**Supervisory board for a turbopump controller**

**Who needs it**
- Builders of rack controllers for magnetically levitated turbomolecular pumps. They need an exchangeable circuit board that starts, stops and watches the motor drive and bearing amplifiers, and talks to the tool.
- 1,500 a year.

**What it does**
- Eight volt-free changeover signals, 0.8 A at 24 V DC.
- Six inputs, 12 to 24 V of either polarity, at least 4 mA each.
- Inputs and outputs isolated from the logic, for 30 V circuits.
- Eight on/off options, set by hand from the front with the board in place.
- At least 15 signals open to a probe along the front.
- Firmware stops: all eight outputs at rest within 2 s.
- A short in the pump cable must not stop the board.

**Where it fits** (x right, y back, in mm, from the left front standoff)
- M3 standoffs: (0, 0), (28.3, 2.6), (150.8, 2.6), (102.5, 93.3), and one per rear corner. Three chassis versions exist: (-10, 93.3) and (215, 93.3); (0, 94.3) and (205, 94.3); (-2.6, 88.8) and (207.6, 88.8).
- Bay: x -25 to 240, y -8 to 102. Without plugs, 16 mm above the standoffs and 2 mm below their top faces.
- Mass: 160 g at most.

**Cables that exist**
- From above, IEC 60603-13 ribbon sockets: 40-way tool, 26-way drive, 20-way fieldbus, 16-way bearings, 10-way programming.
- From the right: 26-way panel ribbon, socket 10.7 mm high without strain relief. It is unplugged often, must stay latched, and takes up to 40 N either way.
- From above at the right front corner: 10-way XH supply plug, 30 N to press home.
- From the left: 7-way XH service plug and 16-way PHD pump plug.

**Supply and surroundings**
- 12 V, 0.6 A at most in normal running.
- Clean room air, 0 to 50 °C.

## Design

**What the chassis already decides**

The outermost standoffs are 225 mm apart across the bay and 94.3 mm apart in depth. With 5 mm beyond the end holes, 3.2 mm in front and 2.5 mm behind, the board is 235 x 100 mm. It carries ten 3.2 mm holes, of which any one chassis uses six. From here on I measure from the board's left front corner, which puts the left front hole at (15, 3.2).

Two stacked boards would give more area but do not fit the height. The lower board (1.6 mm), its relays (9.9), the upper board's pin tails (1.6), the upper board (1.6) and its ribbon headers (9.2) add up to 23.9 mm, against 16 allowed. So it is one board, with parts on both sides.

Thickness follows from the mass limit. Bare FR4 at 1.6 mm weighs 23.5 x 10 x 0.16 cm x 1.85 g/cm³ = 70 g, and I estimate the parts at another 70 g. A 2.4 mm board alone would weigh 104 g and bring the total to about 174 g. I take 1.6 mm.

**Keeping the tool's wiring away from the logic**

The tool's contacts and isolated inputs stand in one area on the left. The 40-way header is at x = 23.7, with the relays and optocouplers to its right, ending at x = 64. No planes run under this area. The optocouplers sit in front of the relays with their emitters facing them, so the isolation line passes under the optocoupler bodies.

Solid-state outputs would be smaller. However, one changeover signal needs two of them, one conducting without power, so eight signals take sixteen switches. A small changeover relay does it in a 7.3 x 12.3 mm body. Two rows of four, at 7.9 and 12.8 mm pitch, fill only 31 x 25 mm. Each coil takes 0.15 W, or 1.2 W for all eight.

The relay contacts are rated 1 A. Their tracks are 0.4 mm wide in 35 µm copper. The usual track formula gives 0.048 x 10^0.44 x 21.7^0.725 = 1.2 A for a 10 K rise.

Three dual optocouplers that accept either polarity serve the six inputs. With about 2.2 kΩ in series and 1.2 V across the emitter, 12 V drives 10.8 / 2.2 = 4.9 mA and 24 V drives 10.4 mA.

**The processor and its memory**

A 132-lead microcontroller runs from two byte-wide flash chips side by side on a 16-bit bus. One flash chip would save a package but would need two reads for every 16-bit word. Programmable logic and a parallel port chip handle decoding and the drive link.

The processor's leads are 0.635 mm apart, 33 to a side. On two layers its fan-out would cut up the ground. I use four: signals outside, a ground and a 5 V plane inside. Signal tracks are 0.2 mm wide, and supplies other than the quiet 5 V are 0.6 mm.

A watchdog resets the processor if the firmware stops. It also disables the output register, so every relay drops.

**A plug that must hold and still come off**

The panel socket has no strain relief, so pulling it off by its ribbon would load the wire joints. A plain box header would invite exactly that. I use an angled header with two ejector levers at the right edge.

The hook stands 11 mm above the header floor, which gives the 10.7 mm socket 0.3 mm of play. Each lever's heel reaches 6 mm from the pivot and lies flush in the floor when shut, so the plug takes the full 6.1 mm of pin. Swinging the lever by 45° lifts the heel's tip by 6 sin 45° + 2 (1 - cos 45°) = 4.8 mm. Against 40 N, each thumb pushes about 20 x 6 / 12.3 = 10 N.

Pushing the plug in with 40 N, 4.45 mm above the board, tries to tip the housing over its rear edge. Two screws sit 2.7 mm from that edge, so each would carry 40 x 4.45 / 2.7 / 2 = 33 N without help from the solder. They are 2.5 x 8 mm thread-forming screws driven from below, with 6.4 mm inside the housing. Their heads are 1.4 mm high, less than the 1.6 mm pin tails.

**Options and probing from the front**

Jumpers are loose pieces, and an upright switch would face the ribbons above it. An angled eight-pole slide switch faces the front edge instead. Its sliders are 1.5 mm wide at 2.54 mm pitch, stand out 1.4 mm and travel 2 mm. Up is on. Their tips stay 2.6 mm behind the board edge, where the board shields them from knocks.

Of 31 test loops, 22 stand in a row 4 mm behind the front edge. Their centres are at least 5 mm apart, which leaves 3.4 mm between neighbours for a probe hook.

**Supply and a shorted pump cable**

The pump's 12 V branch has a 22 Ω resistor and a 0.1 A resettable disc fuse. A short draws at most 12 / 22 = 0.55 A until the disc opens. With my estimate of 0.42 A for the board itself, that makes 1.0 A, below the 1.25 A inlet fuse.

**Making 1,500 a year**

The bare board is etched, pressed, drilled, plated and routed to outline. The copper stack is mirrored about its middle so that the board stays flat. Holes for leaded parts are about 0.1 to 0.3 mm larger than the lead's diagonal or diameter.

Chips, capacitors and test loops are placed by machine and reflowed. The underside goes first and carries only light parts, lower than the pin tails, because it hangs upside down during the second pass.

Twenty larger leaded units remain: eight relays, nine headers, the switch, the fuse and a choke. That is 30,000 insertions a year, which is hand work. They are wave soldered in a pallet that covers the small parts underneath.

Headers, relays, switch, chips and passives are all bought. The headers have glass-filled PBT housings for the ribbons and nylon ones for the wires. Only the board is made to our drawing.

**Order of assembly**

1. Make and probe the bare board.
2. Reflow the underside, then the top, and inspect.
3. Insert the leaded parts from above and screw the panel header down from below.
4. Wave solder.
5. Load the logic, then the firmware.
6. Test every port.

**Check against the brief**

*Fit.* Met. The size is 240.7 x 100 mm over the levers, which pass the right edge by 5.7 mm; the bay is 265 x 110 mm. The highest point is the disc fuse, 14.4 mm above the standoffs, where 16 is allowed. The lowest are the pin tails, at 1.6 mm of the 2 mm below. All standoff positions and cables are served.

*Mass.* About 140 g by estimate, to be weighed.

*Contacts.* The relays (1 A) and the tracks (1.2 A) meet 0.8 A. The 40-way header's pins, with all eight circuits loaded at once, are to be tested for heating.

*Inputs.* Met by calculation, 4.9 mA at the lowest voltage against the 4 mA asked.

*Isolation.* To be tested. One tight place is at the relays' own pins, 2.54 mm apart, with 1.64 mm between holes before the solder lands take their share. Inputs that a user feeds from the board's own 12 V are not isolated.

*Options and probing.* Met, with eight sliders for eight options and 22 front loops for at least 15 signals. The sliders' detent force is to be tested.

*Firmware stop.* The watchdog is set for 1.6 s; to be tested.

*Pump cable short.* Met by calculation if the 12 V source can give 1.0 A until the disc opens; the opening, and the resistor's 6.5 W until then, are to be tested hot and cold.

*Supply current.* 0.42 A by estimate, to be tested.

*Temperature.* To be tested. In still air, 5 W over both faces gives 5 / (10 x 0.047) = 11 K average rise, or 61 °C in a 50 °C room. Single chips run hotter.

*Panel plug.* The screws hold by calculation: 33 N on π x 2.5 x 6.4 = 50 mm² of housing is 0.7 MPa in shear, and glass-filled PBT bears tens of MPa. The brief sets no limit for the thumb's 10 N, so that is to be tried by hand. The last 1.3 mm of pin stays in the socket after ejection, so its release from the contacts is to be tested. The latching is missed: a pull on the ribbon meets the hooks about 3 mm inboard of the pivots and tends to swing them open, with only friction against it. At 40 N that is 20 x 3 = 60 N mm on each lever. With a friction coefficient of 0.2, the hook, 9 mm out from the pivot, resists with 0.2 x 20 x 9 = 36 N mm, and the pivot pin adds 3 N mm. Before release, the header must be changed for one whose levers click shut and hold the plug against 40 N. As the hooks reach 4.2 mm inboard, this costs each thumb at least 20 x 4.2 / 12.3 = 7 N more to start the lever. Which header on these holes has a click that resists 20 x 4.2 = 84 N mm at each lever is still to be worked out.

*Supply plug.* Missed without help. The chassis has no standoff at the right front corner, and the nearest front screw is 53.5 mm away. Even if the board were clamped along the line between the two nearest screws, 30 N would bend it by 30 x 45³ / (3 x 20,000 x 36) = 1.3 mm in the worst of the three chassis. Held only at points, it bends more. The 16-way bearing header lies about 20 mm outside the same line. The 2 mm under the board leaves no room for a hand, so the technician must press both plugs home before the board is screwed down, with the corner backed by hand. Before release, this corner needs a post under it in the chassis: can the buyer add one to all three versions? The model does not yet include either change: it still has the header held shut only by friction, and no post under this corner.

Two more weak spots remain, to be mended before release. The holes nearest the rear edge leave only 0.9 mm of board behind them. The board should grow 2 mm to the rear, where the bay has 5.2 mm free; this adds 1.4 g. The disc fuse stands on two 0.5 mm wires near the left edge and can be bent over by careless handling. It needs a spacer under the disc, about 4.8 mm high. Neither is drawn so far.

design.py (build123d, millimetres) builds the pieces and their assembly, and ends with product, the parts list, where each made piece names the folder of its shop programs. Its other words: bodies: what moves as one, the first standing still; joins: how the copies of a body hold; joints: a tree, each at 0 in the pose drawn; holds_by: the pair that keeps a setting, or hand, or load; stops: copies that meet at the end of a range; order: each copy with the way it comes from, and how far; show: about six seconds of the product at work; stands: false if it is held, hung or bolted down; mounted: what a wall, door or bench holds; part_of: the larger machine; yearly: how many are made in a year; spec: the ratings, loads, sizes and flows of such a product.

FILE: design.py
from math import cos, radians, sin, tan

from build123d import *


# Board
LENGTH, DEPTH, THICK = 235, 100, 1.6
TAIL = 1.6  # pins under the board
TOP = TAIL + THICK
SCREW_HOLE = 3.2  # M3, ISO 273 fine
REAR_HOLES = [(5, 96.5), (15, 97.5), (12.4, 92)]  # the same at both ends; a chassis uses one of the three
MOUNTS = [*REAR_HOLES, *[(LENGTH - x, y) for x, y in REAR_HOLES], (LENGTH / 2, 96.5), (15, 3.2), (43.3, 5.8), (165.8, 5.8)]

# Ribbon headers, IEC 60603-13
PITCH, PIN, PIN_HOLE = 2.54, 0.64, 1.0
BOX_W, BOX_H, BOX_ENDS, BOX_WALL, BOX_FLOOR = 8.9, 9.2, 7.62, 1.15, 2.6
KEY_W, WINDOW, PIN_OUT = 4.4, 3.2, 6.1
COLUMNS = {"Remote header": 20, "Fieldbus header": 10, "Drive header": 13, "Bearing header": 8, "Logic header": 5}
PANEL_COLUMNS, PANEL_L, PANEL_BACK, PANEL_FLOOR, PANEL_MOUTH = 13, 52.4, -2.5, 5.4, 12.1
EAR, EAR_R, EAR_TIP = (13.9, 23.3), 2.5, 1.4
PANEL_SCREWS = [(0.2, s * 20.7) for s in (-1, 1)]
FIX_D, FIX_L, FIX_HEAD_D, FIX_HEAD_H, FIX_PILOT, FIX_HOLE = 2.5, 8, 5, 1.4, 2.1, 2.7  # its screws, from under the board
PIVOT_X, PIVOT_Y, PIVOT_D = 7.4, 22, 1.6
LEVER_T, LEVER_L, LEVER_OPEN, LEVER_SWING = 3.6, 13, 25, 45
HEEL_L, HEEL_T, SOCKET_ROOM = 6, 1.5, 11  # for a socket without strain relief, 10.7 high
PLAY = 0.1

# Wire headers: XH at 2.5, PHD at 2.0
XH_PITCH, XH_ENDS, XH_DEEP, XH_WALL, XH_HOLE = 2.5, 2.4, 7, 0.7, 1.1
SUPPLY_WAYS, SUPPLY_W, XH_KEY_SIDE = 10, 5.75, 2.35
SERIAL_WAYS, SERIAL_H, SERIAL_MOUTH, SERIAL_WING = 7, 6.1, 9.2, 2.3
SERIAL_L = SERIAL_WAYS * XH_PITCH + XH_ENDS
PUMP_COLUMNS, PUMP_PITCH, PUMP_L, PUMP_H, PUMP_MOUTH, PUMP_PIN, PUMP_HOLE = 8, 2, 17.9, 5, 8, 0.5, 0.9

# Option switch
POLES, SWITCH_L, SWITCH_W, SWITCH_H, SWITCH_FACE = 8, 22.4, 5.8, 10, 8.4
SLIDER, STROKE, SLOT_DEEP, SLIDER_OUT = 1.5, 2, 1.2, 1.4
SETTING = [0, 1, 1, 1, 1, 1, 1, 1]  # 1 is up: on

# Other units
RELAY_W, RELAY_L, RELAY_H = 7.3, 12.3, 9.9
RELAY_PINS, RELAY_HOLE = [(x * PITCH, y * PITCH) for x in (-1, 1) for y in (-2, 1, 2)], 0.9
FUSE_D, FUSE_T, FUSE_Z, FUSE_SPAN = 7.9, 2.4, 8.8, 5.08
CHOKE_D, CHOKE_L, CHOKE_Z, CHOKE_SPAN = 2.3, 6.3, 3, 10.16
WIRE, WIRE_HOLE = 0.5, 0.8
CAN_H, CAN_SEAT = 5.4, 0.9
LOOP_L, LOOP_W, LOOP_H = 3.2, 1.6, 2
LEAD_T, LEAD_PITCH, DIP8_SPAN = 0.2, 1.27, 10.2

# Chip packages: body x, body y, height, gap under it
QFP, DIP8 = (24.1, 24.1, 4.3, 0.6), (6.5, 9.7, 3.9, 0.4)
PLCC44, PLCC32, PLCC28 = (16.6, 16.6, 4.4, 0.7), (11.4, 14, 3.4, 0.6), (11.5, 11.5, 4.4, 0.7)

# Where each unit is soldered: the middle of its pins, and its angle
SEATS = {
    "Processor": {"U1": (157, 61.3, 90)},
    "Flash": {"U2": (63.1, 76.5, 180), "U3": (82.1, 76.5, 180)},
    "Logic chip": {"U4": (187, 75, 0)},
    "Port chip": {"U5": (132.6, 32.8, 180)},
    "Converter": {"U6": (173.5, 25.7, 90)},
    "Optocoupler": {"U7": (34.2, 18.5, -90), "U8": (48.7, 18.5, -90), "U9": (58.9, 18.5, -90)},  # emitters toward the relays
    "Large capacitor": {"C1": (133, 19.8, 0), "C2": (142.8, 19.8, 0), "C3": (151.6, 22, 90)},
    "Middle capacitor": {"C4": (163, 22.7, 90), "C5": (166.5, 15.3, 0), "C6": (222, 19.7, 0), "C7": (222, 13.7, 0), "C8": (229.5, 15, 90)},
    "Small capacitor": {"C9": (72.5, 60.8, 90), "C10": (84.5, 38.6, 0), "C11": (164.2, 86.3, 90)},
    "Test loop": {f"TP{n + 1}": at for n, at in enumerate(
        [(x + 5 * k, 4, 90) for x, count in ((33.5, 1), (52.4, 4), (73.7, 5), (99.9, 1), (106.2, 10), (158.6, 1)) for k in range(count)]
        + [(x, y, 90) for x, y in ((75, 23), (115.4, 40.8), (132.7, 87.3), (137.7, 87.3), (146, 87), (172.6, 87.7), (193, 54), (193.2, 45.7), (202.7, 64.2))])},
    "Relay": {f"K{n + 1}": (32.5 + 7.9 * (n % 4), 30.5 + 12.8 * (n // 4), 0) for n in range(8)},
    "Choke": {"L1": (173.6, 54, 90)},
    "Remote header": {"J1": (23.7, 37.3, 180)},
    "Fieldbus header": {"J2": (97.7, 61.5, 180)},
    "Drive header": {"J3": (123.5, 11.2, 90)},
    "Bearing header": {"J4": (200.5, 23, 180)},
    "Logic header": {"J5": (211.6, 73.8, 180)},
    "Panel header": {"J6": (220.2, 49.4, 0)},
    "Supply header": {"J7": (219.3, 7.9, 0)},
    "Serial header": {"J8": (9.7, 56.5, 180)},
    "Pump header": {"J9": (8.2, 18.9, 180)},
    "Switch": {"SW1": (182.1, 12.4, -90)},
    "Fuse": {"F1": (5.6, 72.5, 90)},
}


def grid(rows, columns, pitch):
    """Pin centres: rows across x, columns along y."""
    return [(p.position.X, p.position.Y) for p in GridLocations(pitch, pitch, rows, columns).local_locations]


# Plated holes of the leaded units: centres and drill
PIN_FIELDS = {
    **{unit: (grid(2, n, PITCH), PIN_HOLE) for unit, n in COLUMNS.items()},
    "Panel header": (grid(2, PANEL_COLUMNS, PITCH), PIN_HOLE),
    "Supply header": (grid(SUPPLY_WAYS, 1, XH_PITCH), XH_HOLE),
    "Serial header": (grid(1, SERIAL_WAYS, XH_PITCH), XH_HOLE),
    "Pump header": (grid(2, PUMP_COLUMNS, PUMP_PITCH), PUMP_HOLE),
    "Switch": (grid(2, POLES, PITCH), WIRE_HOLE),
    "Relay": (RELAY_PINS, RELAY_HOLE),
    "Fuse": (grid(2, 1, FUSE_SPAN), WIRE_HOLE),
    "Choke": (grid(2, 1, CHOKE_SPAN), WIRE_HOLE),
}
UP = (Align.CENTER, Align.CENTER, Align.MIN)
CUT = Mode.SUBTRACT


def blocks(size, places):
    """Blocks that stand on the given points."""
    return [Pos(*at) * Pos(-size[0] / 2, -size[1] / 2) * Solid.make_box(*size) for at in places]


def strips(path, thick, wide, count=1, pitch=1):
    """A row along y of metal strips, each bent along a path in x and z."""
    with BuildPart(mode=Mode.PRIVATE) as strip:
        with BuildSketch(Plane.XZ):
            with BuildLine():
                FilletPolyline(*path, radius=thick)
            trace(line_width=thick)
        extrude(amount=wide / 2, both=True)
    return [Pos(0, y) * strip.part for _, y in grid(1, count, pitch)]


def angled_pins(heights, tip, columns, pitch, thick, wide):
    """Pins that rise from the board and turn to +x; the rear row is the higher."""
    rows = zip(grid(len(heights), 1, pitch), heights)
    return Compound([pin for (x, _), z in rows for pin in strips([(x, -TOP), (x, z), (tip, z)], thick, wide, columns, pitch)])


def make_board():
    with BuildPart() as board:
        with BuildSketch():
            Rectangle(LENGTH, DEPTH, align=Align.MIN)
            with Locations(*MOUNTS):
                Circle(SCREW_HOLE / 2, mode=CUT)
            for unit, (pins, drill) in [*PIN_FIELDS.items(), ("Panel header", (PANEL_SCREWS, FIX_HOLE))]:
                with Locations(*[Location((x, y), angle) for x, y, angle in SEATS[unit].values()]), Locations(*pins):
                    Circle(drill / 2, mode=CUT)
        extrude(amount=THICK)
    return board.part


def make_box_header_pins(columns):
    with BuildPart() as pin:
        Box(PIN, PIN, TOP + BOX_FLOOR + PIN_OUT, align=UP)
        chamfer(pin.edges().group_by(Axis.Z)[-1], 0.2)
    return Compound([Pos(x, y, -TOP) * pin.part for x, y in grid(2, columns, PITCH)])


def make_box_header(columns):
    length, side = columns * PITCH + BOX_ENDS, BOX_W / 2
    ends = [(0, s * length / 2) for s in (-1, 1)]
    with BuildPart() as header:
        Box(BOX_W, length, BOX_H, align=UP)
        add(blocks((BOX_W - 2 * BOX_WALL, length - 2 * BOX_WALL, BOX_H), [(0, 0, BOX_FLOOR)]), mode=CUT)
        chamfer(header.faces().sort_by(Axis.Z)[-1].inner_wires()[0].edges(), 0.5)  # lead-in
        add(blocks((3, KEY_W, BOX_H), [(-side, 0, BOX_FLOOR)]), mode=CUT)  # key slot
        add(blocks((WINDOW, 3, 3.6), [(*end, 3.3) for end in ends]), mode=CUT)  # windows for locking clips
        add(blocks((WINDOW, 1, 3.3), ends), mode=CUT)
        add(blocks((0.5, 1, BOX_H), [(side, s * (length / 2 - 2.8)) for s in (-1, 0, 1)]))  # ribs
        if columns > 5:  # coding grooves, each with a notch and a pip
            grooves = [(-side, s * (columns - 3) * PITCH / 2) for s in (-1, 1)]
            add(blocks((1, 4.2, BOX_H), grooves), mode=CUT)
            add(blocks((3, 2.2, 2), [(*at, BOX_H - 1.2) for at in grooves]), mode=CUT)
            add(blocks((0.8, 1, 3), [(x + 0.5, y, 1.8) for x, y in grooves]))
        add(blocks((BOX_W + 1, length - 4, 0.4), [(0, 0)]), mode=CUT)  # washing gap between the feet
        add(blocks((PIN, PIN, BOX_FLOOR), grid(2, columns, PITCH)), mode=CUT)
    return header.part


def make_panel_header_pins():
    return angled_pins([(BOX_W + PITCH) / 2, (BOX_W - PITCH) / 2], PANEL_FLOOR + PIN_OUT, PANEL_COLUMNS, PITCH, PIN, PIN)


def make_panel_header():
    pins, cavity = make_panel_header_pins(), PANEL_COLUMNS * PITCH + BOX_ENDS - 2 * BOX_WALL
    cheek = [(PANEL_FLOOR - HEEL_T, LEVER_T / 2 + PLAY), (PANEL_MOUTH, LEVER_T / 2 + PLAY), (EAR[0] + EAR_R + PLAY, BOX_W / 2 - EAR_TIP)]
    with BuildPart() as header:
        with BuildSketch():
            Polygon((PANEL_BACK, 0), (PANEL_MOUTH, 0), (PANEL_MOUTH, 16.5), (EAR[0] + 1.5, EAR[1] - 1.9), (EAR[0], EAR[1] + EAR_R),
                    (PANEL_MOUTH, PANEL_L / 2), (PANEL_BACK, PANEL_L / 2), align=None)
            with Locations(EAR):
                Circle(EAR_R)
            with Locations((PANEL_BACK, PANEL_L / 2)):
                Rectangle(3, 3, mode=CUT)  # rebate in the rear corner
            with Locations(*PANEL_SCREWS):
                Circle(FIX_PILOT / 2, mode=CUT)
        extrude(amount=BOX_W)
        with BuildSketch(Plane.XZ.offset(HEEL_L + PLAY - PIVOT_Y)):  # between the cheeks, which thin toward the ears; the heel sinks into the floor
            with Locations((0, BOX_W / 2)):
                Polygon(*[(x, -z) for x, z in cheek], *cheek[::-1], align=None)
        extrude(amount=-PANEL_L / 2, mode=CUT)
        with Locations((PIVOT_X, PIVOT_Y)):
            Cylinder(PIVOT_D / 2 - PLAY / 2, BOX_W, align=UP)  # the steel pivot pin, drawn as one with the housing
        with Locations((PIVOT_X, PIVOT_Y, BOX_W)):
            Cylinder(1.1, 2, mode=CUT)
        add(blocks((2, 1, 3), [(PANEL_FLOOR + 1, 5 * PITCH, BOX_W - 2), (PANEL_MOUTH, 5 * PITCH, BOX_W - 2)]), mode=CUT)  # coding notches
        add(blocks((3, 35, 2), [(PANEL_BACK, 0, BOX_W - 1.5)]), mode=CUT)  # step behind the shroud
        mirror(about=Plane.XZ)
        add(blocks((20, cavity, BOX_W - 2 * BOX_WALL), [(PANEL_FLOOR + 10, 0, BOX_WALL)]), mode=CUT)
        add(blocks((20, KEY_W, BOX_W), [(PANEL_FLOOR + 10, 0, BOX_WALL)]), mode=CUT)  # key slot
        add(blocks((9, 1.3, BOX_W - 1.5), [(PANEL_BACK, y) for _, y in grid(1, PANEL_COLUMNS, PITCH)]), mode=CUT)  # comb round the pins
        add(pins, mode=CUT)
    return header.part


def make_ejector_lever():
    """Drawn shut, about its pivot: the heel lies flush with the header's floor. It lifts the socket 4.8 before the tail stops it."""
    floor, swing = PANEL_FLOOR - PIVOT_X, radians(LEVER_SWING)
    hub, hook = HEEL_T - floor, floor + SOCKET_ROOM
    knee = (-hub, hub * tan(swing / 2))
    tail = (knee[0] + 2 * sin(swing), knee[1] + 2 * cos(swing))
    with BuildPart() as lever:
        with BuildSketch() as outline:
            Polygon(knee, (-hub, 1 - HEEL_L), (floor, -HEEL_L), (floor, -2.7), (hook, -2.7), (hook, -4.2), (hook + 1, -4.2), (LEVER_L, -1.2),
                    (LEVER_L, 1.8), (10, 2.6), (7, 1.6), tail, align=None)  # hook with its lead-in, thumb pad
            fillet(outline.vertices().sort_by_distance((*knee, 0))[0], hub)
            Circle(PIVOT_D / 2, mode=CUT)
        extrude(amount=LEVER_T / 2, both=True)
        with Locations((LEVER_L - 0.7, 0.3)):
            Box(1.4, 3, LEVER_T + 2)  # grip
    return lever.part


def make_header_screw():
    with BuildPart() as screw:
        Cylinder(FIX_HEAD_D / 2, FIX_HEAD_H, align=UP)
        fillet(screw.edges().sort_by(Axis.Z)[-1], 0.6)
        with Locations((0, 0, -FIX_L)):
            Cylinder(FIX_D / 2, FIX_L, align=UP)
        with BuildSketch(Plane.XY.offset(FIX_HEAD_H)):
            RegularPolygon(1.1, 6)  # six-lobe socket
        extrude(amount=-1, mode=CUT)
    return screw.part


def make_supply_header_pins():
    return Compound(blocks((PIN, PIN, TOP + XH_DEEP - 0.6), [(x, y, -TOP) for x, y in PIN_FIELDS["Supply header"][0]]))


def make_supply_header():
    pins = PIN_FIELDS["Supply header"][0]
    length, middle = SUPPLY_WAYS * XH_PITCH + XH_ENDS, XH_KEY_SIDE - SUPPLY_W / 2
    with BuildPart() as header:
        add(blocks((length, SUPPLY_W, XH_DEEP), [(0, middle)]))
        fillet(header.edges().filter_by(Axis.Z), 0.3)
        add(blocks((length - 2 * XH_WALL, SUPPLY_W - 2 * XH_WALL, XH_DEEP), [(0, middle, 1.9)]), mode=CUT)  # for an XH plug, 4.1 thick
        add(blocks((1.5, 2, XH_DEEP), [(pins[k][0], XH_KEY_SIDE, 3) for k in (0, -1)]), mode=CUT)  # key slots
        add(blocks((length, 1, XH_DEEP), [(0, XH_KEY_SIDE - 1.3, 3.8)]), mode=CUT)  # slits in the end walls let the keyed wall spring
        add(blocks((1.4, 2, 0.5), [(x, XH_KEY_SIDE - SUPPLY_W) for x, _ in pins]), mode=CUT)  # vents
        add(blocks((PIN, PIN, XH_DEEP), pins), mode=CUT)
    return header.part


def make_serial_header_pins():
    return angled_pins([SERIAL_H - XH_KEY_SIDE], SERIAL_MOUTH - 0.6, SERIAL_WAYS, XH_PITCH, PIN, PIN)


def make_serial_header():
    pins, length, back = make_serial_header_pins(), SERIAL_L, SERIAL_MOUTH - XH_DEEP
    with BuildPart() as header:
        with BuildSketch(Plane.XZ):
            Polygon((-SERIAL_WING, 0), (SERIAL_MOUTH, 0), (SERIAL_MOUTH, SERIAL_H), (back, SERIAL_H), (-SERIAL_WING, 2.5), align=None)
        extrude(amount=length / 2, both=True)
        add(blocks((6, length - 2 * XH_WALL, SERIAL_H), [(back - 3, 0)]), mode=CUT)  # leaves two wings
        add(blocks((10.2, length - 2 * XH_WALL, SUPPLY_W - 2 * XH_WALL), [(SERIAL_MOUTH, 0, SERIAL_H - SUPPLY_W + XH_WALL)]), mode=CUT)
        add(blocks((8, 1.5, 2), [(SERIAL_MOUTH, s * (SERIAL_WAYS - 1) * XH_PITCH / 2, SERIAL_H - 1) for s in (-1, 1)]), mode=CUT)  # key slots
        add(blocks((6, length, 1), [(SERIAL_MOUTH, 0, SERIAL_H - 1.8)]), mode=CUT)  # slits in the end walls
        add(pins, mode=CUT)
    return header.part


def make_pump_header_pins():
    return angled_pins([(PUMP_H + PUMP_PITCH) / 2, (PUMP_H - PUMP_PITCH) / 2], PUMP_MOUTH - 1, PUMP_COLUMNS, PUMP_PITCH, PUMP_PIN, PUMP_PIN)


def make_pump_header():
    pins, deep, wall = make_pump_header_pins(), 9.5, 0.55
    with BuildPart() as header:
        add(blocks((deep, PUMP_L, PUMP_H), [(PUMP_MOUTH - deep / 2, 0)]))
        add(blocks((7, PUMP_L, 1), [(PUMP_MOUTH - deep, 0, PUMP_H - 0.8)]), mode=CUT)
        add(blocks((7, 1, PUMP_H), [(PUMP_MOUTH - deep, y) for _, y in grid(1, PUMP_COLUMNS, PUMP_PITCH)]), mode=CUT)  # comb round the pins
        add(blocks((9.4, PUMP_L - 2 * wall, PUMP_H - 2 * wall), [(PUMP_MOUTH, 0, wall)]), mode=CUT)
        add(blocks((5, PUMP_L, 1), [(PUMP_MOUTH, 0, 1.6)]), mode=CUT)  # slits in the end walls
        add(blocks((3, PUMP_L - 6, 1), [(PUMP_MOUTH, 0, PUMP_H - 1)]), mode=CUT)  # key
        add(blocks((1.2, 1.2, 1), [(PUMP_MOUTH - 3, s * 6, PUMP_H - 1) for s in (-1, 1)]), mode=CUT)  # catch windows
        add(pins, mode=CUT)
    return header.part


def make_switch_legs():
    return angled_pins([SWITCH_H / 2 + s * 1.5 * PITCH for s in (1, -1)], SWITCH_FACE - SWITCH_W, POLES, PITCH, 0.3, 0.6)


def make_switch():
    middle, slot = SWITCH_FACE - SWITCH_W / 2, SLIDER + STROKE
    with BuildPart() as switch:
        add(blocks((SWITCH_W, SWITCH_L, SWITCH_H), [(middle, 0)]))
        fillet(switch.edges(), 0.3)
        add(blocks((2 * SLOT_DEEP, SLIDER + PLAY, slot), [(SWITCH_FACE, y, (SWITCH_H - slot) / 2) for _, y in grid(1, POLES, PITCH)]), mode=CUT)
        add(blocks((2.4, 1, 3), [(middle, s * SWITCH_L / 2, SWITCH_H / 2 - 1.5) for s in (-1, 1)]), mode=CUT)  # the cover's catches
    return switch.part


def make_slider():
    with BuildPart() as slider:
        Box(SLOT_DEEP + SLIDER_OUT, SLIDER, SLIDER, align=(Align.MIN, Align.CENTER, Align.CENTER))
        chamfer(slider.edges().group_by(Axis.X)[-1], 0.2)
    return slider.part


def make_relay():
    with BuildPart() as relay:
        Box(RELAY_W, RELAY_L, RELAY_H, align=UP)
        fillet(relay.edges().filter_by_position(Axis.Z, 1, RELAY_H), 0.4)
        add(blocks((RELAY_W, RELAY_L - 4, 0.3), [(0, 0)]), mode=CUT)  # washing gap
        with Locations((2.2, 4.7, RELAY_H)):
            Cylinder(0.6, 0.6, mode=CUT)  # sealed vent
        add(blocks((WIRE, WIRE, 1), RELAY_PINS), mode=CUT)
    return relay.part


def make_relay_pins():
    return Compound(blocks((WIRE, WIRE, TOP + 1), [(x, y, -TOP) for x, y in RELAY_PINS]))


def make_chip(package, index_x=0, bumpers=False):
    """A moulded body, drafted both ways from its lead frame."""
    x, y, high, gap = package
    half = (high - gap) / 2
    with BuildPart() as chip:
        with BuildSketch(Plane.XY.offset(gap + half)):
            Rectangle(x, y)
        extrude(amount=LEAD_T)
        extrude(chip.faces().sort_by(Axis.Z)[-1], half - LEAD_T, taper=8)
        mirror(about=Plane.XY.offset(gap + half))
        with Locations((index_x, y / 2 - 1.5, high)):
            Cylinder(0.5, 0.2, mode=CUT)  # marks pin 1
        if bumpers:
            with Locations((0, 0, gap + half)), PolarLocations(x / 2 / cos(radians(45)), 4, 45):
                Box(4.4, 2, half + 1)
    return chip.part


def make_gull_leads(package, span, count, pitch, sides=2):
    x, _, high, gap = package
    level, foot = (high + gap) / 2, LEAD_T / 2
    row = strips([(x / 2, level), (x / 2 + 0.5, level), (span / 2 - 0.8, foot), (span / 2, foot)], LEAD_T, 0.4 * pitch, count, pitch)
    return Compound([Rot(Z=360 / sides * k) * lead for k in range(sides) for lead in row])


def make_j_leads(package, along_y, along_x):
    x, y, high, gap = package
    level, foot, leads = (high + gap) / 2, LEAD_T / 2, []
    for k, (side, count) in enumerate([(x / 2, along_y), (y / 2, along_x)] * 2):
        path = [(side, level), (side + 0.4, level), (side + 0.4, 0.5), (side, foot), (side - 0.9, foot)]
        leads += [Rot(Z=90 * k) * lead for lead in strips(path, LEAD_T, 0.55, count, LEAD_PITCH)]
    return Compound(leads)


def make_capacitor(d):
    """The can, with its rolled groove and the two leads that are folded under the seat."""
    with BuildPart() as can:
        with Locations((0, 0, CAN_SEAT)):
            Cylinder(d / 2, CAN_H - CAN_SEAT, align=UP)
        fillet(can.edges().filter_by(GeomType.CIRCLE), 0.35)
        with Locations((0, 0, CAN_SEAT + 1.2)):
            Torus(d / 2 + 0.15, 0.4, mode=CUT)
        add(blocks((0.4, 0.6, CAN_SEAT), [(s * 1.3, 0) for s in (-1, 1)]))  # a rubber plug insulates them from the can
        add(blocks((d / 2 - 0.4, 0.6, LEAD_T), [(s * (d / 4 + 0.9), 0) for s in (-1, 1)]))
    return can.part


def make_capacitor_seat(d):
    can = make_capacitor(d)
    with BuildPart() as seat:
        Box(d + 0.3, d + 0.3, 2 * CAN_SEAT, align=UP)
        chamfer(seat.edges().filter_by(Axis.Z).group_by(Axis.X)[0], d / 6)  # the plus side
        with Locations((0, 0, CAN_SEAT)):
            Cylinder(d / 2 + 0.3, CAN_SEAT, align=UP, mode=CUT)
        add(can, mode=CUT)
    return seat.part


def make_test_loop():
    """A folded strip: a foot, a waist and a broad head for a probe's hook."""
    with BuildPart() as loop:
        with BuildSketch(Plane.YZ):
            Polygon((0, 0), (LOOP_W / 2, 0), (LOOP_W / 2, LEAD_T), (0.35, 0.5), (0.35, 1.1), (LOOP_W / 2, 1.6), (LOOP_W / 2, LOOP_H), (0, LOOP_H), align=None)
            mirror(about=Plane.YZ)
        extrude(amount=LOOP_L / 2, both=True)
        add(blocks((LOOP_L - 2 * LEAD_T, LOOP_W, LOOP_H - 2 * LEAD_T), [(0, 0, LEAD_T)]), mode=CUT)
    return loop.part


def make_fuse_leads():
    with BuildPart() as leads:
        with Locations((0, 0, -TOP)), Locations(*PIN_FIELDS["Fuse"][0]):
            Cylinder(WIRE / 2, TOP + FUSE_Z, align=UP)
    return leads.part


def make_fuse():
    leads = make_fuse_leads()
    with BuildPart() as disc:
        with Locations((0, 0, FUSE_Z)):
            Cylinder(FUSE_D / 2, FUSE_T, rotation=(90, 0, 0))
        fillet(disc.edges().filter_by(GeomType.CIRCLE), 1.1)
        add(leads, mode=CUT)
    return disc.part


def make_choke_leads():
    end = CHOKE_SPAN / 2
    with BuildPart() as wire:
        with BuildLine(Plane.XZ):
            FilletPolyline((-end, -TOP), (-end, CHOKE_Z), (end, CHOKE_Z), (end, -TOP), radius=1)
        with BuildSketch(Plane((-end, 0, -TOP))):
            Circle(WIRE / 2)
        sweep()
        add(blocks((CHOKE_L, CHOKE_D, 2 * CHOKE_Z), [(0, 0)]), mode=CUT)
    return wire.part


def make_choke():
    with BuildPart() as choke:
        with Locations(Location((0, 0, CHOKE_Z), (0, 90, 0))):
            Cylinder(CHOKE_D / 2, CHOKE_L)
        fillet(choke.edges().filter_by(GeomType.CIRCLE), 0.7)
    return choke.part


def seats(unit):
    return [Location((x, y, TOP), angle) for x, y, angle in SEATS[unit].values()]


def seated(unit, part):
    return [seat * part for seat in seats(unit)]


LEVERS = [seats("Panel header")[0] * Location((PIVOT_X, s * PIVOT_Y, BOX_W / 2), (90 - 90 * s, 0, LEVER_OPEN)) for s in (-1, 1)]
SCREWS = [seats("Panel header")[0] * Location((x, y, -THICK), (180, 0, 0)) for x, y in PANEL_SCREWS]
SLIDERS = [seats("Switch")[0] * Pos(SWITCH_FACE - SLOT_DEEP, y, SWITCH_H / 2 + (on - 0.5) * STROKE) for (_, y), on in zip(grid(1, POLES, PITCH), SETTING)]

if __name__ == "__main__":
    assembly = Compound(children=[
        Location((0, 0, TAIL)) * make_board(),  # Board-1
        *seated("Processor", make_chip(QFP, bumpers=True)),  # Processor
        *seated("Processor", make_gull_leads(QFP, 27.5, 33, LEAD_PITCH / 2, sides=4)),  # Processor leads
        *seated("Flash", make_chip(PLCC32)),  # Flash
        *seated("Flash", make_j_leads(PLCC32, 9, 7)),  # Flash leads
        *seated("Logic chip", make_chip(PLCC44)),  # Logic chip
        *seated("Logic chip", make_j_leads(PLCC44, 11, 11)),  # Logic chip leads
        *seated("Port chip", make_chip(PLCC44)),  # Port chip
        *seated("Port chip", make_j_leads(PLCC44, 11, 11)),  # Port chip leads
        *seated("Converter", make_chip(PLCC28)),  # Converter
        *seated("Converter", make_j_leads(PLCC28, 7, 7)),  # Converter leads
        *seated("Optocoupler", make_chip(DIP8, -1.8)),  # Optocoupler
        *seated("Optocoupler", make_gull_leads(DIP8, DIP8_SPAN, 4, PITCH)),  # Optocoupler leads
        *seated("Large capacitor", make_capacitor(6.3)),  # Large capacitor
        *seated("Large capacitor", make_capacitor_seat(6.3)),  # Large capacitor seat
        *seated("Middle capacitor", make_capacitor(5)),  # Middle capacitor
        *seated("Middle capacitor", make_capacitor_seat(5)),  # Middle capacitor seat
        *seated("Small capacitor", make_capacitor(4)),  # Small capacitor
        *seated("Small capacitor", make_capacitor_seat(4)),  # Small capacitor seat
        *seated("Test loop", make_test_loop()),  # Test loop
        *seated("Relay", make_relay()),  # Relay
        *seated("Relay", make_relay_pins()),  # Relay pins
        *seated("Choke", make_choke()),  # Choke
        *seated("Choke", make_choke_leads()),  # Choke leads
        *seated("Remote header", make_box_header(COLUMNS["Remote header"])),  # Remote header
        *seated("Remote header", make_box_header_pins(COLUMNS["Remote header"])),  # Remote header pins
        *seated("Fieldbus header", make_box_header(COLUMNS["Fieldbus header"])),  # Fieldbus header
        *seated("Fieldbus header", make_box_header_pins(COLUMNS["Fieldbus header"])),  # Fieldbus header pins
        *seated("Drive header", make_box_header(COLUMNS["Drive header"])),  # Drive header
        *seated("Drive header", make_box_header_pins(COLUMNS["Drive header"])),  # Drive header pins
        *seated("Bearing header", make_box_header(COLUMNS["Bearing header"])),  # Bearing header
        *seated("Bearing header", make_box_header_pins(COLUMNS["Bearing header"])),  # Bearing header pins
        *seated("Logic header", make_box_header(COLUMNS["Logic header"])),  # Logic header
        *seated("Logic header", make_box_header_pins(COLUMNS["Logic header"])),  # Logic header pins
        *seated("Panel header", make_panel_header()),  # Panel header
        *seated("Panel header", make_panel_header_pins()),  # Panel header pins
        *[place * make_ejector_lever() for place in LEVERS],  # Ejector lever
        *[place * make_header_screw() for place in SCREWS],  # Header screw
        *seated("Supply header", make_supply_header()),  # Supply header
        *seated("Supply header", make_supply_header_pins()),  # Supply header pins
        *seated("Serial header", make_serial_header()),  # Serial header
        *seated("Serial header", make_serial_header_pins()),  # Serial header pins
        *seated("Pump header", make_pump_header()),  # Pump header
        *seated("Pump header", make_pump_header_pins()),  # Pump header pins
        *seated("Switch", make_switch()),  # Switch
        *seated("Switch", make_switch_legs()),  # Switch legs
        *[place * make_slider() for place in SLIDERS],  # Slider
        *seated("Fuse", make_fuse()),  # Fuse
        *seated("Fuse", make_fuse_leads()),  # Fuse leads
    ])

# Bought units: what is ordered, the body's material and finish, and the second part's name, material and finish
EPOXY, GREY, NATURAL, CAN = ("epoxy", "#2b2b2d plastic"), ("PBT-GF30 V0", "#c2c0b4 plastic"), ("PA6 V0", "#e6e3bf plastic"), ("aluminium can, tinned copper leads", "nickel")
LEADS, GILT, TINNED, SEAT = ("leads", "copper", "tin"), ("pins", "brass", "gold"), ("pins", "brass", "tin"), ("seat", "PPS-GF40", "black plastic")
UNITS = {
    "Processor": ("microcontroller MC68332, PQFP-132, 5 V 0.4 W", EPOXY, LEADS),
    "Flash": ("flash memory 128K x 8, PLCC-32, 5 V", EPOXY, LEADS),
    "Logic chip": ("programmable logic XC9536, PLCC-44, 5 V", EPOXY, LEADS),
    "Port chip": ("parallel port 82C55A, PLCC-44, 5 V", EPOXY, LEADS),
    "Converter": ("8-channel ADC0809, PLCC-28, 5 V", EPOXY, LEADS),
    "Optocoupler": ("dual optocoupler for either polarity, gull-wing DIP-8", ("epoxy", "#e3d29a plastic"), LEADS),
    "Large capacitor": ("electrolytic capacitor 100 uF 16 V, 6.3 x 5.4", CAN, SEAT),
    "Middle capacitor": ("electrolytic capacitor 22 uF 25 V, 5 x 5.4", CAN, SEAT),
    "Small capacitor": ("electrolytic capacitor 10 uF 25 V, 4 x 5.4", CAN, SEAT),
    "Relay": ("signal relay SPDT 1 A, coil 12 V 0.15 W", ("PBT-GF30 V0", "black plastic"), TINNED),
    "Choke": ("axial choke 10 uH", ("epoxy", "#7fb0e0 plastic"), LEADS),
    **{unit: (f"box header 2x{n}, 2.54 mm pitch, IEC 60603-13", GREY, GILT) for unit, n in COLUMNS.items()},
    "Panel header": ("angled header 2x13 with ejector levers, 2.54 mm pitch, IEC 60603-13", GREY, GILT),
    "Supply header": ("XH header, 10 ways, upright", NATURAL, TINNED),
    "Serial header": ("XH header, 7 ways, angled", NATURAL, TINNED),
    "Pump header": ("PHD header, 16 ways, angled", ("PA6 V0", "#cdbdb0 plastic"), TINNED),
    "Switch": ("DIP slide switch, 8 poles, angled, with detents, 24 V 25 mA", ("PBT-GF30 V0", "#d5384a plastic"), ("legs", "phosphor bronze", "gold")),
    "Fuse": ("resettable disc fuse 0.1 A 60 V", ("epoxy", "#d69a1c plastic"), LEADS),
}
MOVING = {"Panel header": ["Ejector lever-1", "Ejector lever-2"], "Switch": [f"Slider-{n + 1}" for n in range(POLES)]}


def bought(name, material, finish):
    return {"bought": name, "material": material, "finish": finish}


pieces = {
    "Board": {"folder": "board", "material": "FR4", "finish": "#2f6b45 plastic"},  # the finish is solder mask
    "Test loop": bought("surface-mount test loop 3.2 x 1.6 x 2", "phosphor bronze", "tin"),
    "Ejector lever": bought(UNITS["Panel header"][0], *GREY),
    "Slider": bought(UNITS["Switch"][0], "PA6 V0", "white plastic"),
    "Header screw": bought(f"thread-forming screw for plastics {FIX_D} x {FIX_L}, low head", "bolt steel 23MnB4", "zinc steel")
    | {"threads": [{"male": True, "d": FIX_D, "pitch": -1.1, "from": [0, 0, 0], "to": [0, 0, -FIX_L]}]},
}
loops = [f"Test loop-{n + 1}" for n in range(len(SEATS["Test loop"]))]
# Both sides are reflowed, the panel header is screwed down, and the leaded parts are wave soldered in a pallet; here the board comes with its small parts on
joins, order = [[loop, "Board-1", "solder"] for loop in loops], [{"put": ["Board-1"]}, {"put": loops, "from": [0, 0, 1], "travel": 20}]
for unit, (name, body, (part, *look)) in UNITS.items():
    pieces |= {unit: bought(name, *body), f"{unit} {part}": bought(name, *look)}
    for n in range(1, len(SEATS[unit]) + 1):
        copies = [f"{unit}-{n}", f"{unit} {part}-{n}"]
        joins.append([copies[0] if body is CAN else copies[1], "Board-1", "solder"])
        order.append({"put": copies + MOVING.get(unit, []), "from": [0, 0, 1], "travel": 20})
    if unit == "Panel header":
        order.append({"put": ["Header screw-1", "Header screw-2"], "from": [0, 0, -1], "travel": 20})
flips = {f"option {n + 1}": -STROKE if on else STROKE for n, on in enumerate(SETTING)}
latches = {"front latch": LEVER_OPEN, "rear latch": LEVER_OPEN}

product = {
    "name": "Turbomolecular pump controller board",
    "part_of": "turbomolecular pump controller",
    "yearly": 1500,
    "pieces": pieces,
    "bodies": {"board": ["Board-1"], **{copy.lower(): [copy] for copies in MOVING.values() for copy in copies}},
    "joins": joins,
    "joints": [
        # A spring contact under each slider is its detent
        *[{"name": name, "type": "slide", "on": "board", "moves": copy.lower(), "at": place.position, "axis": [0, 0, 1],
           "range": sorted([0, flips[name]]), "holds_by": [copy, "Switch-1"]} for name, copy, place in zip(flips, MOVING["Switch"], SLIDERS)],
        # 0 is half open. The levers are free here; with a plug in, their hooks snap over it
        *[{"name": name, "type": "hinge", "on": "board", "moves": copy.lower(), "at": place.position, "axis": -place.z_axis.direction,
           "range": [LEVER_OPEN - LEVER_SWING, LEVER_OPEN], "holds_by": "hand"} for name, copy, place in zip(latches, MOVING["Panel header"], LEVERS)],
    ],
    "stops": [{"joint": name, "at": at, "between": [copy, f"{unit}-1"]}
              for unit, moves, start in (("Switch", flips, 0), ("Panel header", latches, LEVER_OPEN - LEVER_SWING))
              for name, copy in zip(moves, MOVING[unit]) for at in (start, moves[name])],
    "order": order,
    "show": [*[{"move": {name: way}, "seconds": 0.4} for name, way in flips.items()], {"move": latches, "seconds": 1.4},
             {"move": dict.fromkeys(flips | latches, 0), "seconds": 1.4}],
    "stands": False,
    "mounted": ["Board-1"],  # on the controller's standoffs
    "spec": {"volts": 12, "watts": 5, "range_c": [0, 50], "grams": 140, "size": [240, DEPTH, None],
             "mates": [["Board-1", "M3 clearance holes"], *[[f"{unit}-1", f"IEC 60603-13 socket, {2 * n} ways"] for unit, n in COLUMNS.items()],
                       ["Panel header-1", f"IEC 60603-13 socket without strain relief, {2 * PANEL_COLUMNS} ways"],
                       ["Supply header-1", "XH plug, 10 ways"], ["Serial header-1", "XH plug, 7 ways"], ["Pump header-1", "PHD plug, 16 ways"]]},
}
